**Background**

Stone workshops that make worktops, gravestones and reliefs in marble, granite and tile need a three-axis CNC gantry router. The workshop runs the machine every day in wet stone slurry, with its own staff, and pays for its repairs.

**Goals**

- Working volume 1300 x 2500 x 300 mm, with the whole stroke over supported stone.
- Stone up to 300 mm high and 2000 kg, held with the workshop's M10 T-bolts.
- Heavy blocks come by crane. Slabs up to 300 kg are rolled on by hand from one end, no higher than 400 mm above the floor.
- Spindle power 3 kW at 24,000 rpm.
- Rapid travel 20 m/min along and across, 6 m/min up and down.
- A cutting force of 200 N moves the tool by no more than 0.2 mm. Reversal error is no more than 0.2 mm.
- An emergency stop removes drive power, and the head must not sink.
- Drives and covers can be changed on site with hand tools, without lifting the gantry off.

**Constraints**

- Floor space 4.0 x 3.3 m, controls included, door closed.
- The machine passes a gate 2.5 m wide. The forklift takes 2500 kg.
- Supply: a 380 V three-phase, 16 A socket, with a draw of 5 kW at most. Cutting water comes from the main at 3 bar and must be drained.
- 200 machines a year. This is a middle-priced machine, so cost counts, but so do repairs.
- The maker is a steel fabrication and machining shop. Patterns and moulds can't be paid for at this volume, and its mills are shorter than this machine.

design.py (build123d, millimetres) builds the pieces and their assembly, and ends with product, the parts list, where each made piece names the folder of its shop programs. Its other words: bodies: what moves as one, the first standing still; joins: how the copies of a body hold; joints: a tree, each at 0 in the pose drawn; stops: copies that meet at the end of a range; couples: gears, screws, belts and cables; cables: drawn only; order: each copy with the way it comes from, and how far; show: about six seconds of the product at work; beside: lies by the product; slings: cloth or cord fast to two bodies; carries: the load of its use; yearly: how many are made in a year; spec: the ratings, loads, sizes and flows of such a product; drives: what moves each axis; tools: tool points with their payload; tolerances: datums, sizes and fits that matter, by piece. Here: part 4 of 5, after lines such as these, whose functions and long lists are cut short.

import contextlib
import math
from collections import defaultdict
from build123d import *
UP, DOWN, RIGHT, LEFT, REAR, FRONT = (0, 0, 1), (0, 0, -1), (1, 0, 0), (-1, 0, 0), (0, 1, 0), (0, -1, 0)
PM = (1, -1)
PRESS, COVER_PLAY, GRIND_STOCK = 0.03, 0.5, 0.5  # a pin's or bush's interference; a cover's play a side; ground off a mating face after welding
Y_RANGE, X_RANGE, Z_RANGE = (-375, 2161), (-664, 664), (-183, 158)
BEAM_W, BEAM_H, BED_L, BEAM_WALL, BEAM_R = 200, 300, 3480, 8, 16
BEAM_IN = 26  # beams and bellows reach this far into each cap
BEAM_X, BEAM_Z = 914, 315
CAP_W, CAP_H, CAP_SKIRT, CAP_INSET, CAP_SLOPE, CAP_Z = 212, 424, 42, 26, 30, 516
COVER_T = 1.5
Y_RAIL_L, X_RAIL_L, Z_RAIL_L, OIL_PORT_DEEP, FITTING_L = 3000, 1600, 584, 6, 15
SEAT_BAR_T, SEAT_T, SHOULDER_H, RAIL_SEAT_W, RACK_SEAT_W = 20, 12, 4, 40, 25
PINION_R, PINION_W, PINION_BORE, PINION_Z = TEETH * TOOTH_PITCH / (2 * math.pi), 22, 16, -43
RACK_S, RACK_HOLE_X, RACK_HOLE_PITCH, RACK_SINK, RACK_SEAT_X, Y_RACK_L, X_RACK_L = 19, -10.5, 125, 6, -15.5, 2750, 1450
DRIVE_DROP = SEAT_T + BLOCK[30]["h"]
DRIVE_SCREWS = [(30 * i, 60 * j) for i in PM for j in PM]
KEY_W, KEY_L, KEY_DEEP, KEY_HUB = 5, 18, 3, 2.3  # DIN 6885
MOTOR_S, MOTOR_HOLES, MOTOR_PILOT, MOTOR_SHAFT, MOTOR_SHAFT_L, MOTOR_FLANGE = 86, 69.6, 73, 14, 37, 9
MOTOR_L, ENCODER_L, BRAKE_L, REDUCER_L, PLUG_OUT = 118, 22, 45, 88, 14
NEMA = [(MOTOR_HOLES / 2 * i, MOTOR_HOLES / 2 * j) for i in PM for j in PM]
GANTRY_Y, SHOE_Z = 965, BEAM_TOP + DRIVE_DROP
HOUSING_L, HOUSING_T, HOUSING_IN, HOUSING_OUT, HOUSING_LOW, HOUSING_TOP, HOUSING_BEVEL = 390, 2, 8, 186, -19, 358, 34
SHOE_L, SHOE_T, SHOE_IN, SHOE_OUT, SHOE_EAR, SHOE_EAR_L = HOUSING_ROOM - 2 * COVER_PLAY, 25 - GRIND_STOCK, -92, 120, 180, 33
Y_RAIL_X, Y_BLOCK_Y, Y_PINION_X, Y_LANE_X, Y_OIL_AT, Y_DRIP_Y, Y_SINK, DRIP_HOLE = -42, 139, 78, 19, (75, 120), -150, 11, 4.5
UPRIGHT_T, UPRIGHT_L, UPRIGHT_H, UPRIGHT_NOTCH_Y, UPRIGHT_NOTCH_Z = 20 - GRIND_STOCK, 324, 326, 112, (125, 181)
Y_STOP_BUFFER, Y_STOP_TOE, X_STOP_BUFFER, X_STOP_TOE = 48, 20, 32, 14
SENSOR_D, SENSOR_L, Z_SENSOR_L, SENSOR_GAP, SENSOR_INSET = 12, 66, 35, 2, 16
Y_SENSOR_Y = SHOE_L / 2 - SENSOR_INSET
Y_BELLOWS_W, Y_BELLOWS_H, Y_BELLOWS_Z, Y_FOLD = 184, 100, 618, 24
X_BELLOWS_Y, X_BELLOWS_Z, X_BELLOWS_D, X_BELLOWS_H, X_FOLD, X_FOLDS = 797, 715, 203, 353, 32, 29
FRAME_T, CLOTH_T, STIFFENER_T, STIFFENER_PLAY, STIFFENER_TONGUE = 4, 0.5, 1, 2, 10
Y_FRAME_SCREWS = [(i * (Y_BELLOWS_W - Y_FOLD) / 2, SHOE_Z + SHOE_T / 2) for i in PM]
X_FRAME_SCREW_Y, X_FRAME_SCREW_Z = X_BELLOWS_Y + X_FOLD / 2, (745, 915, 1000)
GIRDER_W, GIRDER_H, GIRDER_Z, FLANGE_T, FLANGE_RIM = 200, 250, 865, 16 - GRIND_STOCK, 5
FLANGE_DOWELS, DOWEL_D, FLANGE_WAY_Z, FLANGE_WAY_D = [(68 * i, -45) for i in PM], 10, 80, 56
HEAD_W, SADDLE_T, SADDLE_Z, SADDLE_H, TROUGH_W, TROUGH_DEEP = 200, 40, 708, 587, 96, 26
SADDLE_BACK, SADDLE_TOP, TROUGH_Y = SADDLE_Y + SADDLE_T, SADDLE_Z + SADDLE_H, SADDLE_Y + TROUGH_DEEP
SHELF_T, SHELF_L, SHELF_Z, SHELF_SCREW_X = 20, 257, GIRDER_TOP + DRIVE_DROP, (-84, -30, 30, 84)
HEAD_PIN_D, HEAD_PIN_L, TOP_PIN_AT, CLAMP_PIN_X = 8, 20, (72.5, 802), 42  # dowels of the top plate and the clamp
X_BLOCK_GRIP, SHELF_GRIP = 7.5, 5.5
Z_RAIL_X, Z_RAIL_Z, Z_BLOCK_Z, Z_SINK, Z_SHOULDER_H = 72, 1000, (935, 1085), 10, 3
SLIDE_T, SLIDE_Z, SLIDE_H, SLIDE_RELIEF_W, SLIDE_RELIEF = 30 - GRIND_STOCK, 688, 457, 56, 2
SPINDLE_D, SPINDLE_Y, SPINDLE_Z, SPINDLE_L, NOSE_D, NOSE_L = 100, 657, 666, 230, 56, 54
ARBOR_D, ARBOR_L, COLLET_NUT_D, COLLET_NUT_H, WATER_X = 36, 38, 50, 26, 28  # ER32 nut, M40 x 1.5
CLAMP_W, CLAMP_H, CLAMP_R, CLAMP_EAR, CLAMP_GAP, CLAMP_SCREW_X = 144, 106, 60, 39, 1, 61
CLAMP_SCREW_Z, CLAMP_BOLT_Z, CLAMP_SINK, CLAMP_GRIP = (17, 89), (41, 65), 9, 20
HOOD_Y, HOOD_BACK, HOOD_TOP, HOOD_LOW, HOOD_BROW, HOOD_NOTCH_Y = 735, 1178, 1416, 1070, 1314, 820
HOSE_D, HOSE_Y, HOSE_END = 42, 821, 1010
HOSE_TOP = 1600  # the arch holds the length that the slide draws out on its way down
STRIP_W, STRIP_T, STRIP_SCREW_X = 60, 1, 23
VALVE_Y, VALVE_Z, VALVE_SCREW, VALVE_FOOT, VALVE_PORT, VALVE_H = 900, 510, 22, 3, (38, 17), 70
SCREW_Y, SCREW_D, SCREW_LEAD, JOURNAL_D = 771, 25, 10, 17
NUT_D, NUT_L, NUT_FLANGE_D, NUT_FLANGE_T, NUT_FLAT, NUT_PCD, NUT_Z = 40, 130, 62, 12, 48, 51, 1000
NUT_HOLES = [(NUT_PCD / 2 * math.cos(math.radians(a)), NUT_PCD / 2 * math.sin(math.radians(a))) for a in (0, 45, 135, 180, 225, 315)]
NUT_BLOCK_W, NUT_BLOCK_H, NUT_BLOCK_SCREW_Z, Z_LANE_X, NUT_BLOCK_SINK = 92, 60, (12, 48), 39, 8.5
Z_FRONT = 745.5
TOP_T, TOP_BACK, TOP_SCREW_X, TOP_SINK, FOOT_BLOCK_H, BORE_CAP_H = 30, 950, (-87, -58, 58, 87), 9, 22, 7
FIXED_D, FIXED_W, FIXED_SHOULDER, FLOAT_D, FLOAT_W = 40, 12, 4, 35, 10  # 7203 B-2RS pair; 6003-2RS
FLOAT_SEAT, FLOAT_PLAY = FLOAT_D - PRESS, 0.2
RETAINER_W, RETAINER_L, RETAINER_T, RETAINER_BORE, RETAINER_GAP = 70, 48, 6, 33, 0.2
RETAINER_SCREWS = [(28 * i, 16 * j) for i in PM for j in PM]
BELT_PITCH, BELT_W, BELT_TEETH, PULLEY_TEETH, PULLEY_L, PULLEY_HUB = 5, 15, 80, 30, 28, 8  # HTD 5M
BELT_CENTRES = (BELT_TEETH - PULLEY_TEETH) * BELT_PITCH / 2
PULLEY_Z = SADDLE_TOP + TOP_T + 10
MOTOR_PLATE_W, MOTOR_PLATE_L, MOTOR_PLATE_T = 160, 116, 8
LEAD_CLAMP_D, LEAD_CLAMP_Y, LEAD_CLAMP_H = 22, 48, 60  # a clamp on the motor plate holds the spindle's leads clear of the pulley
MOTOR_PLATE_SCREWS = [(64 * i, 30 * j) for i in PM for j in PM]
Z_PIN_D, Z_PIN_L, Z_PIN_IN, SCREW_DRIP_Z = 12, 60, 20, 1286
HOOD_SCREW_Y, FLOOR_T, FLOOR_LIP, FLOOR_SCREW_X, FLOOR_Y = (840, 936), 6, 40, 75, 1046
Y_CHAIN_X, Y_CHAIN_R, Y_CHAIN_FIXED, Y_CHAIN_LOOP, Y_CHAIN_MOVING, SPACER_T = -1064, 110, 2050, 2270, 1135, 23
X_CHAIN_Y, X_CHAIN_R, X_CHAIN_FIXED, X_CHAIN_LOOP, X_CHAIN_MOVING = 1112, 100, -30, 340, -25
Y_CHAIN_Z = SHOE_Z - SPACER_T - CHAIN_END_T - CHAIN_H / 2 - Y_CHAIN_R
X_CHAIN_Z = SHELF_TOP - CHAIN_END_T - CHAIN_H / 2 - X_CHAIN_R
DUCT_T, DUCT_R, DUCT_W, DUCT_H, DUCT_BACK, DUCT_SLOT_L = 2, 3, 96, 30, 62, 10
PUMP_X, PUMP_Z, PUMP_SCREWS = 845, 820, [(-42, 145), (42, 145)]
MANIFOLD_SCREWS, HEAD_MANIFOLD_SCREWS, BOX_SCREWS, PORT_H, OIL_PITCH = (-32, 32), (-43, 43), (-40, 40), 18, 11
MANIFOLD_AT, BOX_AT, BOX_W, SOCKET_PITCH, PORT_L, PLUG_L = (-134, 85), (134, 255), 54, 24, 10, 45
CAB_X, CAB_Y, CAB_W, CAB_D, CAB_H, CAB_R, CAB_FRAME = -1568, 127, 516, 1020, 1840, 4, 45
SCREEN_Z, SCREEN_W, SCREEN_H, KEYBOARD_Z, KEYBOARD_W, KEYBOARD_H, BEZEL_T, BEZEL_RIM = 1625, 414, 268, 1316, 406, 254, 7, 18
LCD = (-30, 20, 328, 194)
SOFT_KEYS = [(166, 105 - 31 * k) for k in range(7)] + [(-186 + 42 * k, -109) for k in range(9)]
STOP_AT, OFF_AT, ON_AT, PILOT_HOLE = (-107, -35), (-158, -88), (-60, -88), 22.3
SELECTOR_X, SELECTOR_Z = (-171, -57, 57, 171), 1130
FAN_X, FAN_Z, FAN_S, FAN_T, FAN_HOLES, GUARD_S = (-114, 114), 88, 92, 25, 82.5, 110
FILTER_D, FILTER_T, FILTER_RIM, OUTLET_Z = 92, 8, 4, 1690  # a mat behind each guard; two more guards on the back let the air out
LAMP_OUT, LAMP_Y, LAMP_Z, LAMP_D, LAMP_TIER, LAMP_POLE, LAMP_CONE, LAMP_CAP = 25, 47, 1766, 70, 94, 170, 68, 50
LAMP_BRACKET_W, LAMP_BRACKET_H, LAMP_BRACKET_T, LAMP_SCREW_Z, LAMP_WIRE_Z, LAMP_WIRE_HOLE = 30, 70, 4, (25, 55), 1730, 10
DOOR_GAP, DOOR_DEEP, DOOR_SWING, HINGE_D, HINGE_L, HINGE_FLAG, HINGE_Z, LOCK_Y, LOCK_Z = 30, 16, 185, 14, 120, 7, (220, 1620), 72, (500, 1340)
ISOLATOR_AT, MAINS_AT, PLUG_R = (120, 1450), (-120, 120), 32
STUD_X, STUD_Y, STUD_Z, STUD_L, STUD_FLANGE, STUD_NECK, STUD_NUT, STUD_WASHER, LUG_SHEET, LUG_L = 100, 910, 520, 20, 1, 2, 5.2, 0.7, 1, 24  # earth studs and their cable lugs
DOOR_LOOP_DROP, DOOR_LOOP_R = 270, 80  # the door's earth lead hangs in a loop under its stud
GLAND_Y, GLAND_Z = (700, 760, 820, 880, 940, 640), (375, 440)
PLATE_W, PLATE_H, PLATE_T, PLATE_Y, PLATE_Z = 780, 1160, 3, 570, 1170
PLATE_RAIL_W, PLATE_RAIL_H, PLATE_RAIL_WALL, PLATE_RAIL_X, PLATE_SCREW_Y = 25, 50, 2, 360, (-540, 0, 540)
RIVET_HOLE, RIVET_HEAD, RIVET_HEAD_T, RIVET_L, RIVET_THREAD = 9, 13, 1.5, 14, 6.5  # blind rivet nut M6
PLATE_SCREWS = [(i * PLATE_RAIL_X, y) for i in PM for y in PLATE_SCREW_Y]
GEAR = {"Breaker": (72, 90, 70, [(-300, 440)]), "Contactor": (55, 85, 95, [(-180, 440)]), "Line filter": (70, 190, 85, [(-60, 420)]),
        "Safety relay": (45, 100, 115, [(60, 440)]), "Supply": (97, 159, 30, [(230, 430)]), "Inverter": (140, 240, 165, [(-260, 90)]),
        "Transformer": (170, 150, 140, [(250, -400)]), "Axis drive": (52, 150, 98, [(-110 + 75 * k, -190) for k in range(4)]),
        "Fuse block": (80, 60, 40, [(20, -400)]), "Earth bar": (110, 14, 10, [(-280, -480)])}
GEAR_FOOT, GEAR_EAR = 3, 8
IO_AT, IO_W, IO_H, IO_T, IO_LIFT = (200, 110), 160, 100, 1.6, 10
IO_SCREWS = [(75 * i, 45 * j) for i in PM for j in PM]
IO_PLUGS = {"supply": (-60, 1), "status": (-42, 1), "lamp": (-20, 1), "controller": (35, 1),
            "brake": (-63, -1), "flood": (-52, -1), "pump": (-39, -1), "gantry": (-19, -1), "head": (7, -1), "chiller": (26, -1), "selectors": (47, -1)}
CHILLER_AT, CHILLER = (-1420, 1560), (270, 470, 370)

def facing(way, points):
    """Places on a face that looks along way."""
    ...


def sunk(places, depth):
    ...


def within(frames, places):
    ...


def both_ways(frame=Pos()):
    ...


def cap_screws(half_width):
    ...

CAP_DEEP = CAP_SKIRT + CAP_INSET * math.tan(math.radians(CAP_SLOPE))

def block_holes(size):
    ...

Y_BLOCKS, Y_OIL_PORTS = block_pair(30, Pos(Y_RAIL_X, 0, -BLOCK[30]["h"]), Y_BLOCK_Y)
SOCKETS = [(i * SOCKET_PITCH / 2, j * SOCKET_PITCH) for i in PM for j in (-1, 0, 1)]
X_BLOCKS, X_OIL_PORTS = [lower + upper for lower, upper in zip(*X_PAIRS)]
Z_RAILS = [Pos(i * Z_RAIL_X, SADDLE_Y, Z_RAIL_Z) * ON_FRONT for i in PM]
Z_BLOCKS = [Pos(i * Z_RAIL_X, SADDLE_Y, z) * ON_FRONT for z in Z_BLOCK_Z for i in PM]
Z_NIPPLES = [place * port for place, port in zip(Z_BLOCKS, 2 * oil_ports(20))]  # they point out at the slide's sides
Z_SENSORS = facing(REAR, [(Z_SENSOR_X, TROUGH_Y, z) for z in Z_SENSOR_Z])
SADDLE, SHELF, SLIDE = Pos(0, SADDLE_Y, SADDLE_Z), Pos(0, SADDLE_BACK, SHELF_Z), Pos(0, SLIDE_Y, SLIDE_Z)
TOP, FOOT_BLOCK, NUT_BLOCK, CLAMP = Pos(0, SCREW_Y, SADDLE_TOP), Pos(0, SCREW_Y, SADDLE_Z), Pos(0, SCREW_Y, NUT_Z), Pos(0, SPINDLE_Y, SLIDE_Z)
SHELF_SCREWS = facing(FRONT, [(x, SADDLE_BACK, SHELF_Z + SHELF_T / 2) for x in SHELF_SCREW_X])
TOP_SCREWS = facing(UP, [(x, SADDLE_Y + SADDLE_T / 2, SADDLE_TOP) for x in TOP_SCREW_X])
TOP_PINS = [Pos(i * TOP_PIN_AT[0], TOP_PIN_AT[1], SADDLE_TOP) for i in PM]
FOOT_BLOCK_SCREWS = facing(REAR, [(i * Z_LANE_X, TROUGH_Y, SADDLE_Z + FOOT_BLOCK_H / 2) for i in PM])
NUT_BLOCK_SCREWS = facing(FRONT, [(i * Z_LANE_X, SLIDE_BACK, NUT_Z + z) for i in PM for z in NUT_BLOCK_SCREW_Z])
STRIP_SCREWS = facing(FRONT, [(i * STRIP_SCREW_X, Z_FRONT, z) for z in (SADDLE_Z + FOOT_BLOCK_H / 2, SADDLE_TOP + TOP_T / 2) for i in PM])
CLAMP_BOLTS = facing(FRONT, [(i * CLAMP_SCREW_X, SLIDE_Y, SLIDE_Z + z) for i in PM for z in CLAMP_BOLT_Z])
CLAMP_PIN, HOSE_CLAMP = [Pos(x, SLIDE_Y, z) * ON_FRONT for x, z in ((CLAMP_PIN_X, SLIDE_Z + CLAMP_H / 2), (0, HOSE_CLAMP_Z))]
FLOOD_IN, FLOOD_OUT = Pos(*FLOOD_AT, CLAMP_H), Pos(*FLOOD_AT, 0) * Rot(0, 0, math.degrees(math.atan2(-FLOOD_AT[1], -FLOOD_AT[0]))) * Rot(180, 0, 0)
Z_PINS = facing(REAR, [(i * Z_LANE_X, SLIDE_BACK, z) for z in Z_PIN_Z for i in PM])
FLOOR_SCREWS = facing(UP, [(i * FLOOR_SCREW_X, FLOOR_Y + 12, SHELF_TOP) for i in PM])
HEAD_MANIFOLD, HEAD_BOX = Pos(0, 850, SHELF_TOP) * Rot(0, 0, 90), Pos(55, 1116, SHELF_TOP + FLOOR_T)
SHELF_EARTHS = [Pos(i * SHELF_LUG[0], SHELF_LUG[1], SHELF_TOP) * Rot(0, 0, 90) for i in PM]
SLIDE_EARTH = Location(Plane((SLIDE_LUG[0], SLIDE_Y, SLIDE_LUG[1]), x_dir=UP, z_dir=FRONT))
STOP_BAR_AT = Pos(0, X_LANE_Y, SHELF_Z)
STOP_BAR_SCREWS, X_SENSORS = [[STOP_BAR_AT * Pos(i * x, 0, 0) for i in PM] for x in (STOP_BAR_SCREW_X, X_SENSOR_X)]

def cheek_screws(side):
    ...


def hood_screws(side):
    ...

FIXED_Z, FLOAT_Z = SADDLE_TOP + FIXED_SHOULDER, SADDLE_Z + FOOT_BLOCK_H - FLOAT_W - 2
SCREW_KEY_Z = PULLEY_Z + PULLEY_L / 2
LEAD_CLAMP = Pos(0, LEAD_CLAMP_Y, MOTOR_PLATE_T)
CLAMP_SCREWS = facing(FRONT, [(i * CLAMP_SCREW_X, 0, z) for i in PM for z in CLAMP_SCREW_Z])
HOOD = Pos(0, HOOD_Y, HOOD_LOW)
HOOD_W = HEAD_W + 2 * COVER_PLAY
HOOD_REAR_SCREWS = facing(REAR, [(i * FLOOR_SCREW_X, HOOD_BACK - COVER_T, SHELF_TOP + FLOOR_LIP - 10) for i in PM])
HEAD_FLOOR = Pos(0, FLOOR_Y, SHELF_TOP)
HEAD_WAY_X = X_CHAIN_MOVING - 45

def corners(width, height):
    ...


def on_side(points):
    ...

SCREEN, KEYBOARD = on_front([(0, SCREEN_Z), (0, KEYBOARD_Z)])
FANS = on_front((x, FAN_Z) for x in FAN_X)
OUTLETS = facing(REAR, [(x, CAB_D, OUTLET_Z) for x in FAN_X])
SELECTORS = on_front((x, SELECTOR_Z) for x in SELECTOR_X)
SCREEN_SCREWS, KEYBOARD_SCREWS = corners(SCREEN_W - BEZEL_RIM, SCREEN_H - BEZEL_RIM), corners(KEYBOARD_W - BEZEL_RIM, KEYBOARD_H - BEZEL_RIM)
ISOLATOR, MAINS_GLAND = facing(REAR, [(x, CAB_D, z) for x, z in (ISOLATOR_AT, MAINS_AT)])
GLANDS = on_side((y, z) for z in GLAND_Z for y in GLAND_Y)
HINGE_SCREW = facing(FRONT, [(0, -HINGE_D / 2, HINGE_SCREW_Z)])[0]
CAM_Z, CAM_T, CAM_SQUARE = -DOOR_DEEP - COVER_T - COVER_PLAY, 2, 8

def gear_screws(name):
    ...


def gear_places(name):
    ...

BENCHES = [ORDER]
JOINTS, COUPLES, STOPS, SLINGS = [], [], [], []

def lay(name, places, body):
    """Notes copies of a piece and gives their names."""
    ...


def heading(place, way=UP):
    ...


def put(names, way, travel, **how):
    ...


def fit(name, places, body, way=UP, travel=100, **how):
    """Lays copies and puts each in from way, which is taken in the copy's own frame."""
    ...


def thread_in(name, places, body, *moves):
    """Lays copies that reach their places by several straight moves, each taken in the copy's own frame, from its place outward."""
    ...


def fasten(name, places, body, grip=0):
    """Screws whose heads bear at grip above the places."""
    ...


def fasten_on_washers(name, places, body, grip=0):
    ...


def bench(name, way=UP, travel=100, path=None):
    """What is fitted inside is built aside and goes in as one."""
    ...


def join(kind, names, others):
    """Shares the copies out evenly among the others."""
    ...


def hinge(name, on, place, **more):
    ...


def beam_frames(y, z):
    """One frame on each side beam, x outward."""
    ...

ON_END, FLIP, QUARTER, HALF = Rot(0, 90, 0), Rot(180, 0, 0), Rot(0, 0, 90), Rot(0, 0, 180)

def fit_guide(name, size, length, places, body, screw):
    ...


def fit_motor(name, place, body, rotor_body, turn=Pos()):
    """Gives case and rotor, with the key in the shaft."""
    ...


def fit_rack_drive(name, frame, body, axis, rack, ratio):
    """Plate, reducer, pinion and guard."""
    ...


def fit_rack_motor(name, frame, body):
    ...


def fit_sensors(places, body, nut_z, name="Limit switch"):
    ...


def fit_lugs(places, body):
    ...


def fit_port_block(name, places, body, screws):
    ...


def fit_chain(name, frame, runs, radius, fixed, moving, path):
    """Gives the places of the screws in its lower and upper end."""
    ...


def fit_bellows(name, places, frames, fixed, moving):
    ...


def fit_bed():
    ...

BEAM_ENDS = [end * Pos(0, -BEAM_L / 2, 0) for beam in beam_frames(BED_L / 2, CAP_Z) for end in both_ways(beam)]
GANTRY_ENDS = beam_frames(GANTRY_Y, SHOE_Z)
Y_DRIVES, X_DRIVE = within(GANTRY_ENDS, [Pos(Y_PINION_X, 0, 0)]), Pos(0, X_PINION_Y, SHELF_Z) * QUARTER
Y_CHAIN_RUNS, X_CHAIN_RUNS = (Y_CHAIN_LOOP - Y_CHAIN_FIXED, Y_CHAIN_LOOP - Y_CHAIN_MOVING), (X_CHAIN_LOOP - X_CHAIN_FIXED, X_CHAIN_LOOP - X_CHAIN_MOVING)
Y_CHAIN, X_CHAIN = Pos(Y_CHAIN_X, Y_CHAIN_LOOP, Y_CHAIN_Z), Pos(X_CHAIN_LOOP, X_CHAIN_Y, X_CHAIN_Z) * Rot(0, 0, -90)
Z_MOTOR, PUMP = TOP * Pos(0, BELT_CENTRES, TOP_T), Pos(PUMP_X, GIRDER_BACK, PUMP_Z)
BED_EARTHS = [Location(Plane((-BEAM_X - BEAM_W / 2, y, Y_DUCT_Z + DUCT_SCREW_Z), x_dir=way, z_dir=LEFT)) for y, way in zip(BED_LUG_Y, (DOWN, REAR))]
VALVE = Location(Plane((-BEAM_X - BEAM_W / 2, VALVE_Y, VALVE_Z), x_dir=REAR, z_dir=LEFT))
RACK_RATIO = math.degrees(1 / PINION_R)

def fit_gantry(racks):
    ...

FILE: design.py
def fit_head(rack):
    with bench("saddle", FRONT, 100):
        saddle = fit("Saddle", [SADDLE], "saddle")
        join("press", fit("Pin 8x20", sunk(TOP_PINS, HEAD_PIN_L / 2), "saddle", UP, 20), saddle)
        fit_sensors(Z_SENSORS, "saddle", SADDLE_BACK - TROUGH_Y, "Z limit switch")
    fasten("Screw M6x14", within(X_BLOCKS, block_holes(25)), "saddle", X_BLOCK_GRIP)
    with bench("shelf", REAR, 300):
        fit("Shelf", [SHELF], "saddle")
        fit_port_block("Head oil manifold", [HEAD_MANIFOLD], "saddle", HEAD_MANIFOLD_SCREWS)
        fit_lugs(SHELF_EARTHS, "saddle")
    fasten("Screw M8x20", SHELF_SCREWS, "saddle", SHELF_GRIP)
    with bench("X drive", REAR, 150):
        fit_rack_drive("X", X_DRIVE, "saddle", "X", rack, -RACK_RATIO)
    fasten_on_washers("Screw M8x35", [X_DRIVE * Pos(x, y, 0) for x, y in DRIVE_SCREWS], "saddle", SHELF_T)
    thread_in("Stop bar", [STOP_BAR_AT], "saddle", (HEAD_W + 20, 0, 0), (0, 0, 100))
    fasten("Screw M8x35", STOP_BAR_SCREWS, "saddle", SHELF_T)
    drop = DRIVE_DROP - X_STOP_TOE - SENSOR_GAP
    fit_sensors(sunk(X_SENSORS, drop), "saddle", drop + SHELF_T)
    lower, upper = fit_chain("X chain", X_CHAIN, X_CHAIN_RUNS, X_CHAIN_R, "gantry", "saddle", [(0, 0, 300)])
    fit("Head floor", [HEAD_FLOOR], "saddle", REAR)
    fasten("Screw M6x16", FLOOR_SCREWS, "saddle", FLOOR_T)
    fasten_on_washers("Button screw M6x10", lower, "gantry", DUCT_T)
    fasten("Button screw M6x12", upper, "saddle", FLOOR_T)
    fit_port_block("Sensor box", [HEAD_BOX], "saddle", BOX_SCREWS)

    fit_guide("Z rail", 20, Z_RAIL_L, Z_RAILS, "saddle", "Screw M5x20")
    for pair in (Z_BLOCKS[:2], Z_BLOCKS[2:]):
        fit("Z block", pair, "slide", REAR, Z_RAIL_L)
    fit("Grease nipple", Z_NIPPLES, "slide", UP, 20)
    floating = [Pos(0, SCREW_Y, FLOAT_Z)]
    with bench("foot block", FRONT, 100):
        foot = fit("Foot block", [FOOT_BLOCK], "saddle")
        put(bearing := lay("Floating bearing inner", floating, "screw") + lay("Floating bearing outer", floating, "saddle"), UP, 20)
        join("press", bearing[1:], foot)
    fasten("Screw M6x25", FOOT_BLOCK_SCREWS, "saddle", SADDLE_T - TROUGH_DEEP)
    low = fit("Z buffer", [FOOT_BLOCK * Pos(i * Z_LANE_X, 0, FOOT_BLOCK_H) for i in PM], "saddle", UP, 20)
    screw_at = Pos(0, SCREW_Y, FIXED_Z)
    with bench("ball screw", UP, SADDLE_H):
        put(screw := lay("Ball screw", [screw_at], "screw") + lay("Ball nut", [NUT_BLOCK], "slide"), UP, 100)
        fit("Nut block", [NUT_BLOCK], "slide", UP, SADDLE_H)
        fasten("Screw M6x25", within([NUT_BLOCK], facing(DOWN, [(x, y, 0) for x, y in NUT_HOLES])), "slide", NUT_FLANGE_T)
    join("snap", fit("Circlip", sunk(floating, FLOAT_PLAY + 1.05), "screw", DOWN, 15), screw[:1])
    join("press", fit("Bore cap", [FOOT_BLOCK], "saddle", DOWN, 15), foot)
    with bench("top plate", UP, 100):
        top = fit("Top plate", [TOP], "saddle")
        high = fit("Z buffer", [TOP * Pos(i * Z_LANE_X, 0, 0) * FLIP for i in PM], "saddle", UP, 20)
    fasten("Screw M8x35", TOP_SCREWS, "saddle", TOP_T - TOP_SINK)
    for k in range(2):
        fixed = [screw_at * Pos(0, 0, k * FIXED_W)]
        put(bearing := lay("Fixed bearing inner", fixed, "screw") + lay("Fixed bearing outer", fixed, "saddle"), UP, 80)
    fit("Lock nut", [screw_at * Pos(0, 0, 2 * FIXED_W)], "screw", UP, 50)
    fit("Retainer", [TOP * Pos(0, 0, TOP_T + RETAINER_GAP)], "saddle", UP, 50)
    fasten("Screw M5x16", [TOP * Pos(x, y, TOP_T) for x, y in RETAINER_SCREWS], "saddle", RETAINER_GAP + RETAINER_T)
    fit("Key", [Pos(MOTOR_SHAFT / 2 - KEY_DEEP, SCREW_Y, SCREW_KEY_Z)], "screw", RIGHT, 10)
    with bench("Z motor", REAR, 250):
        z_motor = fit_motor("Brake motor", Z_MOTOR * HALF, "saddle", "Z rotor", HALF)
        fit("Motor plate", [Z_MOTOR], "saddle", UP, 50)
        fasten("Screw M6x16", within([Z_MOTOR], facing(DOWN, [(x, y, 0) for x, y in NEMA])), "saddle", MOTOR_FLANGE)
    fasten_on_washers("Screw M6x20", [Z_MOTOR * Pos(x, y, 0) for x, y in MOTOR_PLATE_SCREWS], "saddle", MOTOR_PLATE_T)
    x_motor = fit_rack_motor("X", X_DRIVE, "saddle")
    pulleys = []
    for y, body in ((SCREW_Y + BELT_CENTRES, "Z rotor"), (SCREW_Y, "screw")):
        pulleys += fit("Pulley", [Pos(0, y, PULLEY_Z)], body, UP, 40)
        fasten("Set screw M5x10", facing(REAR, [(0, y + MOTOR_SHAFT / 2, PULLEY_Z + PULLEY_HUB / 2)]), body, 10)
    # The endless belt goes on together with its pulleys, and the motor plate then tightens it
    belt = fit("Belt", [Pos(0, SCREW_Y + BELT_CENTRES / 2, PULLEY_Z + (PULLEY_HUB + PULLEY_L) / 2)], "saddle", in_place="wound")
    fit("Lead clamp", [Z_MOTOR * LEAD_CLAMP], "saddle", UP, 20)
    hinge("screw", "saddle", screw_at)
    hinge("Z rotor", "saddle", Z_MOTOR)
    COUPLES.append({"follows": "screw", "drive": "Z", "ratio": -360 / SCREW_LEAD, "between": screw, "unit": True})
    COUPLES.append({"follows": "Z rotor", "drive": "screw", "between": pulleys, "belt": belt[0]})
    fit("Dust strip", [Pos(0, Z_FRONT, SADDLE_Z)], "saddle", FRONT)
    fasten("Button screw M4x6", STRIP_SCREWS, "saddle", STRIP_T)

    with bench("slide", FRONT, 100):
        plate = fit("Slide", [SLIDE], "slide")
        join("press", pins := fit("Stop pin", sunk(Z_PINS, Z_PIN_IN), "slide", UP, 30), plate)
        join("press", fit("Pin 8x20", sunk([CLAMP_PIN], HEAD_PIN_L / 2), "slide", UP, 20), plate)
    STOPS.extend({"joint": "Z", "at": end, "between": pair} for end, pair in zip(Z_RANGE, ([pins[0], low[0]], [pins[2], high[0]])))
    fasten("Screw M5x25", within(Z_BLOCKS, block_holes(20)), "slide", SLIDE_T - Z_SINK)
    fasten("Screw M6x35", NUT_BLOCK_SCREWS, "slide", SLIDE_T - NUT_BLOCK_SINK)
    fit_lugs([SLIDE_EARTH], "slide")
    fit("Conduit clamp", [HOSE_CLAMP], "slide", UP, 20)
    with bench("clamp base", FRONT, 100):
        base = fit("Clamp base", [CLAMP], "slide")
        fit("Water fitting", [CLAMP * FLOOD_IN], "slide", UP, 20)
        fit("Nozzle", [CLAMP * FLOOD_OUT], "slide", UP, 20)
    fasten("Screw M8x40", CLAMP_BOLTS, "slide", CLAMP_GRIP)
    spindle_at = Pos(0, SPINDLE_Y, SPINDLE_Z)
    put(spindle := lay("Spindle", [spindle_at], "slide") + lay("Spindle shaft", [spindle_at], "spindle"), FRONT, 100)
    join("clamp", base + fit("Clamp cap", [CLAMP], "slide", FRONT), spindle[:1])
    fasten("Screw M8x45", within([CLAMP], CLAMP_SCREWS), "slide", CLAMP_EAR - CLAMP_SINK)
    fit("Collet nut", [Pos(0, SPINDLE_Y, COLLET_Z)], "spindle", DOWN, 50)
    hinge("spindle", "slide", spindle_at)
    return x_motor, z_motor, spindle


def fit_covers():
    inner = []
    for side, cheek, frame in ((1, "Cheek", "X frame"), (-1, "Left cheek", "Left X frame")):
        inner.append(fit(cheek, [Pos(side * HEAD_W / 2, X_BELLOWS_Y, X_BELLOWS_Z)], "saddle", (side, 0, 0))[0])
        fasten("Sunk screw M5x16", cheek_screws(side), "saddle", FRAME_T)
        wall = side * (BEAM_X + HOUSING_IN)
        fit(frame, [Pos(wall, X_BELLOWS_Y, X_BELLOWS_Z)], "gantry", (-side, 0, 0), 10)
        fasten("Sunk screw M5x16", facing((-side, 0, 0), [(wall, X_FRAME_SCREW_Y, z) for z in X_FRAME_SCREW_Z]), "gantry", FRAME_T)
    with bench("hood", UP, 400):
        wrap = fit("Hood wrap", [HOOD], "saddle")
        join("weld", [fit("Hood side", [HOOD * Pos(i * (HOOD_W + COVER_T) / 2, 0, 0)], "saddle", (i, 0, 0))[0] for i in PM], wrap)
        fit("Conduit gland", [Pos(0, HOSE_Y, HOOD_TOP)], "saddle", UP, 20)
        fit("Conduit nut", [Pos(0, HOSE_Y, HOOD_TOP - COVER_T) * FLIP], "saddle", UP, 20)
    fasten("Button screw M5x12", hood_screws(1) + hood_screws(-1), "saddle", COVER_PLAY + COVER_T)
    fasten("Button screw M5x12", HOOD_REAR_SCREWS, "saddle", COVER_T)
    fit_bellows("X bellows", [Pos(i * (HEAD_W / 2 + FRAME_T + X_BELLOWS_L / 2), X_BELLOWS_Y, X_BELLOWS_Z) for i in PM],
                [inner, ["X frame-1", "Left X frame-1"]], "gantry", "saddle")

    frame_screws = facing(FRONT, [(x, -FRAME_T, z - Y_BELLOWS_Z) for x, z in Y_FRAME_SCREWS])
    frames = []
    for body, places in (("bed", within(BEAM_ENDS, [Pos(0, 0, Y_BELLOWS_Z - CAP_Z) * Rot(0, 0, 180)])),
                         ("gantry", [way * Pos(0, -HOUSING_L / 2, Y_BELLOWS_Z - SHOE_Z) for end in GANTRY_ENDS for way in both_ways(end)])):
        frames.append(fit("Y frame", places, body, FRONT, 10))
        fasten("Sunk screw M5x16", within(places, frame_screws), body)
    for name, y, picks in (("Front Y bellows", (GANTRY_Y - HOUSING_L / 2 - BEAM_IN) / 2, (0, 3)), ("Rear Y bellows", (GANTRY_Y + HOUSING_L / 2 + BED_L + BEAM_IN) / 2, (1, 2))):
        fit_bellows(name, beam_frames(y, Y_BELLOWS_Z), [[row[k] for k in picks] for row in frames], "bed", "gantry")
    fit("End cap", within(BEAM_ENDS, [Pos(0, BEAM_IN - CAP_DEEP, 0) * Rot(-90, 0, 0)]), "bed", DOWN)
    fasten("Button screw M5x12", within(BEAM_ENDS, cap_screws(CAP_W / 2)), "bed")


X_BELLOWS_L = BEAM_X + HOUSING_IN - HEAD_W / 2 - 2 * FRAME_T
Y_BELLOWS_L = [length + BEAM_IN - HOUSING_L / 2 - 2 * FRAME_T for length in (GANTRY_Y, BED_L - GANTRY_Y)]
COLLET_Z = SPINDLE_Z - NOSE_L - ARBOR_L - 25
CABINET = Pos(CAB_X, CAB_Y, 0)
PLATE = CABINET * Location(Plane((CAB_W / 2 - COVER_T - PLATE_RAIL_H - RIVET_HEAD_T - PLATE_T, PLATE_Y, PLATE_Z), x_dir=FRONT, z_dir=LEFT))
LAMP = CABINET * Pos(CAB_W / 2 + LAMP_OUT, LAMP_Y, LAMP_Z)
SHELL_EARTH = CABINET * Location(Plane((STUD_X, CAB_D - COVER_T, STUD_Z), x_dir=UP, z_dir=FRONT))
DOOR_EARTH = CABINET * Location(Plane((COVER_T - CAB_W / 2 - DOOR_DEEP, STUD_Y, STUD_Z), x_dir=DOWN, z_dir=RIGHT))
PLUG = CABINET * Pos(MAINS_AT[0], CAB_D + 250, PLUG_R) * Rot(-90, 0, 0)


def through_door(name, places, way, travel=60):
    """What sits on the inside of the cabinet's front or back."""
    BENCHES[-1].append({"put": lay(name, places, "bed"), "path": [tuple(travel * v for v in heading(places[0], way)), (-CAB_W, 0, 0)]})


def fit_switches(name, places, panel_t, contacts="Contact block"):
    fit(name, within([CABINET], places), "bed", UP, 20)
    through_door(contacts, sunk(within([CABINET], places), panel_t), DOWN)


def fit_earth(place, body, sheet):
    """The stud is welded to the bare sheet and masked for coating; the lug lies between two nuts."""
    join("weld", fit("Earth stud", [place], body, UP, 30), sheet)
    for name, z in (("Nut M6", 0), ("Earth lug", STUD_NUT), ("Toothed washer", STUD_NUT + LUG_SHEET), ("Nut M6", STUD_NUT + LUG_SHEET + STUD_WASHER)):
        fit(name, [place * Pos(0, 0, STUD_FLANGE + z)], body, UP, 20)


def fit_cabinet():
    def inside(places):
        return within([CABINET], within(places, [FLIP * Pos(0, 0, COVER_T)]))

    lids = fit("Cabinet floor", [CABINET * Pos(0, CAB_D / 2, 0)], "bed")
    shell = fit("Cabinet shell", [CABINET], "bed")
    fit_earth(SHELL_EARTH, "bed", shell)
    lids += fit("Cabinet lid", [CABINET * Pos(0, CAB_D / 2, CAB_H) * FLIP], "bed", DOWN)
    rails = fit("Plate rail", [PLATE * Pos(i * PLATE_RAIL_X, 0, -PLATE_T - RIVET_HEAD_T - PLATE_RAIL_H / 2) for i in PM], "bed", UP, CAB_W)
    join("weld", lids + rails, shell)
    axis = CABINET * Pos(-CAB_W / 2 - HINGE_D / 2, CAB_D - DOOR_GAP + HINGE_FLAG + HINGE_D / 2, 0)
    join("weld", fit("Hinge pin", hinges := [axis * Pos(0, 0, z) for z in HINGE_Z], "bed", LEFT), shell)

    plate_screws = [PLATE * Pos(x, y) for x, y in PLATE_SCREWS]
    join("crimp", fit("Rivet nut", sunk(plate_screws, PLATE_T + RIVET_HEAD_T), "bed", UP, CAB_W), rails)
    with bench("mounting plate", LEFT, 600):
        fit("Mounting plate", [PLATE], "bed")
        for name in GEAR:
            fit(name, places := within([PLATE], gear_places(name)), "bed")
            fasten("Button screw M4x8", within(places, gear_screws(name)), "bed", GEAR_FOOT)
        fit("Standoff", standoffs := [PLATE * Pos(*IO_AT) * Pos(x, y) for x, y in IO_SCREWS], "bed", UP, 20)
        fit("IO board", [PLATE * Pos(*IO_AT, IO_LIFT)], "bed")
        fasten("Button screw M3x6", standoffs, "bed", IO_LIFT + IO_T)
    fasten("Screw M6x20", plate_screws, "bed")
    screen, keyboard = CABINET * SCREEN, CABINET * KEYBOARD
    with bench("controller", FRONT, 120):
        fit("Controller", [screen], "bed")
        fit("Screen", [screen * Pos(*LCD[:2], BEZEL_T - 3)], "bed", UP, 10)
        fit("Soft key", [screen * Pos(x, y, BEZEL_T - 1) for x, y in SOFT_KEYS], "bed", UP, 10)
    put(lay("Keyboard", [keyboard], "bed") + lay("Key mat", [keyboard], "bed"), FRONT, 50)
    through_door("Button screw M4x6", inside(within([SCREEN], SCREEN_SCREWS) + within([KEYBOARD], KEYBOARD_SCREWS)), UP, 100)
    for name, at in (("Emergency stop", STOP_AT), ("Off button", OFF_AT), ("On button", ON_AT)):
        fit_switches(name, [KEYBOARD * Pos(*at, BEZEL_T)], BEZEL_T)
    fit_switches("Selector", SELECTORS, COVER_T)
    fit_switches("Isolator handle", [ISOLATOR], COVER_T, "Isolator")
    fans = within([CABINET], FANS)
    thread_in("Fan", sunk(fans, COVER_T), "bed", (0, 0, -60), (0, 30, 0), (-CAB_W, 0, 0))
    vents, holes = fans + within([CABINET], OUTLETS), corners(FAN_HOLES, FAN_HOLES)
    fit("Filter frame", vents, "bed")
    fit("Filter mat", vents, "bed")
    fit("Fan guard", sunk(vents, -FILTER_T), "bed")
    fasten("Button screw M4x20", within(vents, holes), "bed", FILTER_T + COVER_T)
    through_door("Nut M4", inside(within(OUTLETS, holes)), UP)
    fit("Gland", within([CABINET], [*GLANDS, MAINS_GLAND]), "bed", UP, 20)
    fit("Gland nut", inside(GLANDS), "bed", UP, CAB_W)
    through_door("Gland nut", inside([MAINS_GLAND]), UP)
    join("snap", fit("Wire grommet", within([CABINET], on_side([(LAMP_Y, LAMP_WIRE_Z)])), "bed", UP, 10), shell)
    fit("Lamp bracket", [LAMP * Pos(-LAMP_OUT, 0, 0)], "bed", RIGHT)
    fasten("Button screw M4x6", inside(on_side((LAMP_Y, LAMP_Z + z) for z in LAMP_SCREW_Z)), "bed")
    with bench("lamp", UP, 30):
        fit("Lamp base", [LAMP], "bed")
        for k, name in enumerate(("Green lamp", "Amber lamp", "Red lamp", "Lamp cap")):
            fit(name, [LAMP * Pos(0, 0, LAMP_POLE + LAMP_CONE + k * LAMP_TIER)], "bed")
    fit("Nut M12x1", [LAMP * FLIP * Pos(0, 0, LAMP_BRACKET_T)], "bed", UP, 20)

    face = -CAB_W / 2 - DOOR_DEEP
    locks = {f"lock {k + 1}": CABINET * Location(Plane((face, LOCK_Y, z), x_dir=DOWN, z_dir=LEFT)) for k, z in enumerate(LOCK_Z)}
    sockets, middle = within(hinges, [Rot(0, 0, -90)]), CABINET * Location(Plane((face, CAB_D / 2, CAB_H / 2), x_dir=UP, z_dir=RIGHT))
    with bench("door", path=[(0, 0, 30), (0, HINGE_FLAG - 1, 0), (-100, 0, 0)]):
        door = fit("Door", [middle], "door")
        join("weld", knuckles := fit("Hinge socket", sockets, "door", LEFT), door)
        fit_earth(DOOR_EARTH, "door", door)
        join("glue", fit("Door seal", [middle * Pos(0, 0, COVER_T)], "door", UP, 30), door)
        for name, lock in locks.items():
            put(lay("Lock barrel", [lock], "door") + lay("Lock plug", [lock], name), LEFT, 30)
            fit("Lock nut M19", [lock * FLIP * Pos(0, 0, COVER_T)], "door", UP, 30)
            fit("Lock cam", [lock * Pos(0, 0, CAM_Z)], name, DOWN, 10)
            fasten("Button screw M5x12", [lock * Pos(0, 0, CAM_Z - CAM_T) * FLIP], name)
    join("glue", fasten("Set screw M4x4", within(sockets, [HINGE_SCREW]), "door", -0.5), knuckles)  # thread locker holds them clear of the grooves' floors
    hinge("door", "bed", axis, range=(-DOOR_SWING, 0), after=dict.fromkeys(locks, 90))
    for name, lock in locks.items():
        hinge(name, "door", lock, range=(0, 90))
    fit("Chiller", [Pos(*CHILLER_AT, 0)], "bed")
    fit("Mains plug", [PLUG], "bed")


Y_MOTORS, X_RACK = fit_gantry(fit_bed())
X_MOTOR, Z_MOTOR_PARTS, SPINDLE_PARTS = fit_head(X_RACK)
fit_covers()
fit_cabinet()


# ---------------------------------------------------------------- cables, water hoses and oil lines

CABLES = []
POWER, PLUS, SIGNAL, WATER, OIL, EARTH = "black rubber", "#c62a22 plastic", "#55575a plastic", "#c9d6dc plastic", "#d9cf9a plastic", "#8fae2a plastic"
LANE_PITCH, LAYER = 11.5, 6.5  # five lanes in two layers in each chain
FLOOD_LANE, RETURN_LANE, TRUNK_LANE = (4, 1.15), (4, -0.1), (4, -1.3)  # three thin lines share the Y chain's outer lane


def on(body, frame, *points):
    """Corners (x, y, z) or (x, y, z, bend radius) of a run, given in a frame."""
    return [(body, (frame * Pos(*p[:3])).position, *p[3:]) for p in points]


def cable(d, finish, corners):
    """Bends a run round its corners, at three diameters unless a corner has its own radius."""
    runs = [b[1] - a[1] for a, b in zip(corners, corners[1:])]
    ways = [run.normalized() for run in runs]
    through = [(corners[0][0], corners[0][1], ways[0])]
    for (body, point, *radius), before, after in zip(corners[1:], ways, ways[1:]):
        reach = (radius[0] if radius else 3 * d) * math.tan(math.radians(before.get_angle(after)) / 2)
        through += [(body, point - before * reach, before), (body, point + after * reach, after)]
    through.append((corners[-1][0], corners[-1][1], ways[-1]))
    through = [b for a, b in zip([None, *through], through) if not a or (b[1] - a[1]).dot(b[2]) > 0.5]
    CABLES.append({"d": d, "finish": finish, "through": [[body, [round(v, 1) for v in point], [round(v, 3) for v in way]] for body, point, way in through]})


def terminal(name, side, dx=0, z=18, k=0):
    """On the mounting plate: at the top (1) or bottom (-1) of a unit."""
    x, y = GEAR[name][3][k]
    return x + dx, y + side * GEAR[name][1] / 2, z


def board_plug(name, dx=0):
    x, side = IO_PLUGS[name]
    return IO_AT[0] + x + dx, IO_AT[1] + side * (IO_H / 2 - 3), IO_LIFT + IO_T + 4


def wire(d, finish, start, channel, end):
    cable(d, finish, on("bed", PLATE, start, (start[0], channel, start[2]), (end[0], channel, end[2]), end))


def from_lug(body, place, reach=40):
    return on(body, place, (LUG_L, 0, 3.5), (reach, 0, 3.5))


def from_front(d, point, lift, channel, end, finish=SIGNAL):
    """From a unit on the cabinet's front to a terminal."""
    x, y, z = (PLATE.inverse() * CABINET * Pos(*point)).position
    cable(d, finish, on("bed", PLATE, (x, y, z), (PLATE_W / 2 + lift, y, z), (PLATE_W / 2 + lift, channel, end[2]), (end[0], channel, end[2]), end))


def out_of_cabinet(start, lane, layer):
    """From a terminal down to its gland; the lower row feeds the chain's outer layer."""
    x, y, z = (PLATE.inverse() * CABINET * GLANDS[lane + len(GLAND_Y) * (layer < 0)]).position
    drop, low, lift = 40 + 8 * layer + 36 * lane, -PLATE_H / 2, 150 + 8 * lane
    clear = [(start[0], start[1] - 40, start[2]), (start[0], start[1] - 100, lift), (start[0], low + 80, lift)] if start[1] > 0 else [(start[0], low + 80, start[2])]
    return on("bed", PLATE, start, *clear, (x, low - 70, drop), (x, y, drop), (x, y, z - 50))


def through_y_chain(y, lane, layer):
    """Joins the duct at y and leaves the chain's upper end, under the left shoe."""
    x, r = (2 - lane) * LANE_PITCH, Y_CHAIN_R + layer * LAYER
    y -= Y_CHAIN_LOOP
    return on("bed", Y_CHAIN, (-90, y, -r), (x, y, -r), (x, r, -r, r), (x, r, r, r))


def under_shoe(lane, layer):
    """Where a lane runs in the left gantry end: x and z."""
    return -Y_CHAIN_X - BEAM_X + (lane - 2) * LANE_PITCH, Y_CHAIN_Z + Y_CHAIN_R + layer * LAYER - SHOE_Z


def to_gantry(start, lane, layer):
    return out_of_cabinet(start, lane, layer) + through_y_chain(CAB_Y + GLAND_Y[lane], lane, layer)


def through_x_chain(lane, layer):
    """Ends rising through the head's floor; gives the corners, and x and y of the rise."""
    x, r, rise = -lane * LANE_PITCH, X_CHAIN_R + layer * LAYER, HEAD_WAY_X + 7.5 * layer
    y = X_CHAIN_Y - x
    return on("gantry", X_CHAIN, (x, r, -r, r), (x, r, r, r)) + on("saddle", Pos(), (rise, y, X_CHAIN_Z + r)), rise, y


def to_head(y_lane, x_lane):
    """Rises inside the shoe's ear."""
    x, z = under_shoe(*y_lane)
    chain, *rise = through_x_chain(*x_lane)
    y = GANTRY_Y - rise[1]
    return on("gantry", GANTRY_ENDS[1], (x, max(y, GANTRY_Y - X_CHAIN_Y), z), (x, y, X_CHAIN_Z - X_CHAIN_R - x_lane[1] * LAYER - SHOE_Z)) + chain, *rise


ARCH_R = (HOSE_Y - SPINDLE_Y) / 2
ARCH_IN, OVER_PULLEYS = 10, PULLEY_Z + PULLEY_L + 20
HEAD_PORTS = [tuple((HEAD_MANIFOLD * Pos(0, -OIL_PITCH * k, PORT_H + PORT_L)).position) for k in range(-3, 4)]


def through_arch(x, inside=0):
    top, r = HOSE_TOP - inside, ARCH_R - inside
    return on("saddle", Pos(), (x, HOSE_Y - inside, top, r)) + on("slide", Pos(), (x, SPINDLE_Y + inside, top, r))


def through_clamp(x, z):
    """Through the lead clamp, at x and z from its middle."""
    return on("saddle", Z_MOTOR * LEAD_CLAMP, (x, 25, LEAD_CLAMP_H + z), (x, -20, LEAD_CLAMP_H + z))


def to_spindle(rise_x, rise_y, in_clamp, x, end_x):
    top = SPINDLE_Z + SPINDLE_L + 10
    return (on("saddle", Pos(), (rise_x, rise_y, SADDLE_TOP + 2 * x), (2 * x, 1010, OVER_PULLEYS + max(x, 0))) + through_clamp(*in_clamp) + on("saddle", Pos(), (x, HOSE_Y, OVER_PULLEYS)) + through_arch(x)
            + on("slide", Pos(), (x, SPINDLE_Y, HOSE_END - 10), (end_x, SPINDLE_Y, top + 15), (end_x, SPINDLE_Y, top)))

def wire_cabinet():
    x, y, z = (PLATE.inverse() * CABINET * ISOLATOR).position
    cable(12, POWER, on("bed", PLUG, (0, 0, 0), (0, 0, -70)) + on("bed", CABINET * MAINS_GLAND, (0, 0, 70), (0, 0, -55))
          + on("bed", PLATE, (x + 55, -PLATE_H / 2, z + ISOLATOR_AT[0] - MAINS_AT[0]), (x + 55, y - 130, z), (x + 55, y - 20, z)))
    top = terminal("Breaker", 1, z=30)
    cable(8, POWER, on("bed", PLATE, (x + 55, y + 20, z), (x + 55, 545, z), (top[0], 545, top[2]), top))
    wire(8, POWER, terminal("Breaker", -1, 15, 35), 355, terminal("Contactor", -1, 0, 35))
    wire(8, POWER, terminal("Contactor", 1, -10, 40), 555, terminal("Line filter", 1, 0, 40))
    wire(8, POWER, terminal("Line filter", -1, -15, 45), 270, terminal("Inverter", 1, 20, 95))
    wire(7, POWER, terminal("Line filter", -1, 15, 45), -50, terminal("Transformer", 1, 40, 45))
    wire(6, POWER, terminal("Breaker", -1, -5, 12), 295, terminal("Supply", -1, -30, 12))
    wire(4, SIGNAL, terminal("Supply", -1, -10), 325, terminal("Safety relay", -1, 12))
    wire(4, SIGNAL, terminal("Supply", -1, 10), 230, board_plug("supply"))
    wire(4, SIGNAL, terminal("Safety relay", 1, -12), 540, terminal("Contactor", 1, 15))
    wire(4, SIGNAL, terminal("Safety relay", -1, -12, 30), 200, board_plug("status"))
    back = 80
    from_front(6, (60, back, SCREEN_Z - 60), 60, 335, terminal("Supply", -1, 25))
    from_front(7, (20, back, SCREEN_Z - 60), 45, 215, board_plug("controller"))
    from_front(5, (-20, back, SCREEN_Z - 60), 30, 245, terminal("Inverter", 1, 50, 70))
    wire(7, POWER, terminal("Transformer", -1, -40, 18), -525, terminal("Fuse block", -1))
    for k in range(4):
        start, end = terminal("Fuse block", 1, 18 * k - 27), terminal("Axis drive", -1, 8, k=k)
        cable(5, POWER, on("bed", PLATE, start, (start[0], start[1] + 20, start[2]), (end[0], end[1] - 30, end[2]), end))
        from_front(5, (-60 - 20 * k, back, SCREEN_Z - 60), 20 - 8 * k, -80, terminal("Axis drive", 1, 12, 58 - 8 * k, k))
        from_front(4, (SELECTOR_X[k], 48.5, SELECTOR_Z), 100 - 6 * k, 25 - 6 * k, board_plug("selectors", 6 - 4 * k))
    for k, (x, z) in enumerate((STOP_AT, OFF_AT, ON_AT)):
        from_front(5, (x, 47, KEYBOARD_Z + z), 66 + 6 * k, 535 + 7 * k, terminal("Safety relay", 1, 12 - 6 * k, 40 + 12 * k))
    cable(5, SIGNAL, on("bed", CABINET, (120, 22, KEYBOARD_Z + 60), (120, 55, KEYBOARD_Z + 60), (120, 55, SCREEN_Z - SCREEN_H / 2 + BEZEL_RIM + 3)))
    for k, (x, lead) in enumerate((x + dx, lead) for x in FAN_X for dx, lead in ((-2, PLUS), (2, POWER))):
        from_front(2, (x, COVER_T + FAN_T, FAN_Z + 3 * k - 4), 110 + 3 * k, 305 + 3 * k, terminal("Supply", -1, 34 + 3 * k, 5), lead)
    plug = board_plug("lamp")
    cable(5, SIGNAL, on("bed", LAMP, (0, 0, LAMP_POLE), (0, 0, LAMP_WIRE_Z - LAMP_Z), (-LAMP_OUT - 45, 0, LAMP_WIRE_Z - LAMP_Z))
          + on("bed", PLATE, (PLATE_W / 2 + 60, 250, plug[2]), (plug[0], 250, plug[2]), plug))
    # The brake's lead runs through a contact of the safety relay, and then joins the Z motor's cable
    plug, into, out, joint = board_plug("brake"), terminal("Safety relay", -1, 12, 45), terminal("Safety relay", -1, 0, 55), terminal("Axis drive", 1, 20, 18, 3)
    cable(4, SIGNAL, on("bed", PLATE, plug, (plug[0], 35, plug[2]), (into[0], 35, into[2]), into))
    cable(4, SIGNAL, on("bed", PLATE, out, (out[0], 10, out[2]), (joint[0], -20, joint[2]), joint))
    x, y, z = (PLATE.inverse() * CABINET * ISOLATOR).position
    bar = terminal("Earth bar", 1, -40, 6)
    cable(6, EARTH, on("bed", PLATE, (x + 68, y - 25, z), (x + 68, bar[1] + 160, z), (bar[0], bar[1] + 40, bar[2]), bar))
    # The door's lead is of fine strands; its loop pays out round the hinge as the door swings
    door_lug, shell_lug = [stud_at * Pos(0, 0, STUD_FLANGE + STUD_NUT) for stud_at in (DOOR_EARTH, SHELL_EARTH)]
    bar, low, lift = terminal("Earth bar", -1, -25, 6), STUD_Z - DOOR_LOOP_DROP - PLATE_Z, 270
    cable(6, EARTH, on("bed", PLATE, bar, (bar[0], bar[1] - 50, bar[2], 40), (bar[0], bar[1] - 50, lift, DOOR_LOOP_R), (bar[0], low, lift, DOOR_LOOP_R))
          + on("door", door_lug, (DOOR_LOOP_DROP, 0, 3.5, DOOR_LOOP_R), (LUG_L, 0, 3.5)))
    bar = terminal("Earth bar", -1, -45, 6)
    cable(6, EARTH, on("bed", PLATE, bar, (bar[0], bar[1] - 50, bar[2]), (bar[0], bar[1] - 50, 80)) + from_lug("bed", shell_lug, 110)[::-1])
    cable(6, EARTH, out_of_cabinet(terminal("Earth bar", -1, 30, 6), 4, 1) + on("bed", BED_EARTHS[0], (80, -150, 60)) + from_lug("bed", BED_EARTHS[0], 80)[::-1])
    x, y = CHILLER_AT[0] + CHILLER[0] / 2, CHILLER_AT[1] - 150
    lead = out_of_cabinet(terminal("Breaker", -1, -28, 30), 3, 1)
    cable(8, POWER, lead[:1] + on("bed", PLATE, (-350, 340, 30), (-350, -PLATE_H / 2, 30)) + lead[-3:]
          + on("bed", Pos(), (x + 50, CAB_Y + GLAND_Y[3], 250), (x + 50, y, 250), (x, y, 250)))
    gland_y = CAB_Y + GLAND_Y[5]
    cable(6, SIGNAL, out_of_cabinet(board_plug("chiller"), 5, 1) + on("bed", Pos(), (x + 25, gland_y, 220), (x + 25, y + 40, 220), (x, y + 40, 220)))  # flow switch
    cable(6, POWER, out_of_cabinet(board_plug("flood"), 5, -1) + on("bed", VALVE, (gland_y - VALVE_Y, 0, VALVE_H + 40), (0, 0, VALVE_H + 40), (0, 0, VALVE_H)))


def wire_gantry():
    right, left = GANTRY_ENDS
    plug_x, plug_z = Y_PINION_X + MOTOR_S / 2 + PLUG_OUT, REDUCER_L + MOTOR_L + ENCODER_L / 2
    way, outer = GIRDER_Z + FLANGE_WAY_Z - SHOE_Z, plug_x + 34
    x, z = under_shoe(1, -1)
    cable(10, POWER, to_gantry(terminal("Axis drive", -1, 8, 55, 0), 1, -1) + on("gantry", left, (x, -100, z), (outer, 0, z), (outer, 0, plug_z), (plug_x, 0, plug_z)))
    x, z = under_shoe(1, 1)
    cable(10, POWER, to_gantry(terminal("Axis drive", -1, 8, 55, 1), 1, 1) + on("gantry", left, (x, -70, z), (x, -70, way + 10), (60, 0, way + 10))
          + on("gantry", right, (outer, 0, way + 10), (outer, 0, plug_z), (plug_x, 0, plug_z)))
    x, z = under_shoe(0, 1)
    notch_y, notch_z, pump = UPRIGHT_NOTCH_Y + 12, SHOE_T + sum(UPRIGHT_NOTCH_Z) / 2, PUMP_X + 50 - BEAM_X
    cable(6, POWER, to_gantry(board_plug("pump"), 0, 1) + on("gantry", left, (x, -85, z), (x, -85, way - 8), (60, -10, way - 8))
          + on("gantry", right, (130, 10, way - 8), (130, notch_y, way - 8), (130, notch_y, notch_z), (pump, notch_y, notch_z)))

    face = HOUSING_IN + UPRIGHT_T + PORT_H + PORT_L
    trunk, rear, _, _, link, front = [(face, BOX_AT[0] + y, SHOE_T + BOX_AT[1] + z) for y, z in SOCKETS]
    past_plug = face + PLUG_L + 15
    x, z = under_shoe(0, -1)
    cable(7, SIGNAL, to_gantry(board_plug("gantry"), 0, -1) + on("gantry", left, (x, trunk[1], z), (x, *trunk[1:]), trunk))
    half = [link, (past_plug, *link[1:]), (past_plug, 12, way + 20), (0, 12, way + 20)]
    cable(5, SIGNAL, on("gantry", left, *half) + on("gantry", right, *half[::-1]))
    tip = Y_STOP_TOE + SENSOR_GAP - DRIVE_DROP + SENSOR_L + 5
    ports = [(face, MANIFOLD_AT[0], SHOE_T + MANIFOLD_AT[1] + OIL_PITCH * k) for k in range(-2, 3)]
    rack_x, drip, (oil_x, oil_y) = Y_PINION_X - PINION_R, SEAT_T + RACK_S + 2 - DRIVE_DROP, Y_OIL_AT
    for end in GANTRY_ENDS:
        cable(4, SIGNAL, on("gantry", end, (Y_LANE_X, Y_SENSOR_Y, tip), (Y_LANE_X, Y_SENSOR_Y, 110), (past_plug, Y_SENSOR_Y, 150), (past_plug, Y_SENSOR_Y, rear[2]), (past_plug, *rear[1:]), rear))
        cable(4, SIGNAL, on("gantry", end, (Y_LANE_X, -Y_SENSOR_Y, tip), (Y_LANE_X, -Y_SENSOR_Y, 240), (past_plug, -150, 315), (past_plug, 60, 315), (past_plug, *front[1:]), front))
        cable(4, OIL, on("gantry", end, ports[0], (72, *ports[0][1:]), (rack_x, Y_DRIP_Y, 50), (rack_x, Y_DRIP_Y, drip)))
        runs = ([ports[1], (85, *ports[1][1:]), (oil_x, -oil_y, 50)], [ports[2], (95, *ports[2][1:]), (95, -110, ports[2][2]), (126, -100, 100), (124, 60, 100), (126, oil_y, 70), (oil_x, oil_y, 70)])
        for run, block_port in zip(runs, Y_OIL_PORTS):
            cable(4, OIL, on("gantry", end, *run, (*run[-1][:2], block_port.position.Z)) + on("gantry", end * block_port, (0, 0, 2 * FITTING_L), (0, 0, FITTING_L)))
    feed = [ports[4], (115, *ports[4][1:]), (115, -108, way - 22)]
    cable(4, OIL, on("gantry", right, (pump, notch_y + 14, notch_z), (115, notch_y + 14, notch_z), (145, 100, notch_z), (145, -110, notch_z), (145, *ports[3][1:]), ports[3]))
    cable(4, OIL, on("gantry", right, *feed, (60, 0, way - 20)) + on("gantry", left, (60, 0, way - 20), *feed[::-1]))
    chain, x, y = through_x_chain(1, 1)
    z = X_CHAIN_Z - X_CHAIN_R - LAYER - SHOE_Z
    cable(4, OIL, on("gantry", left, ports[3], (75, *ports[3][1:]), (75, GANTRY_Y - y, z)) + chain
          + on("saddle", Pos(), (x, y, 1120), (-35, y, 1120), (-52, 1050, 1120), (-52, 880, 1120), (*HEAD_PORTS[0][:2], 1120), HEAD_PORTS[0]))
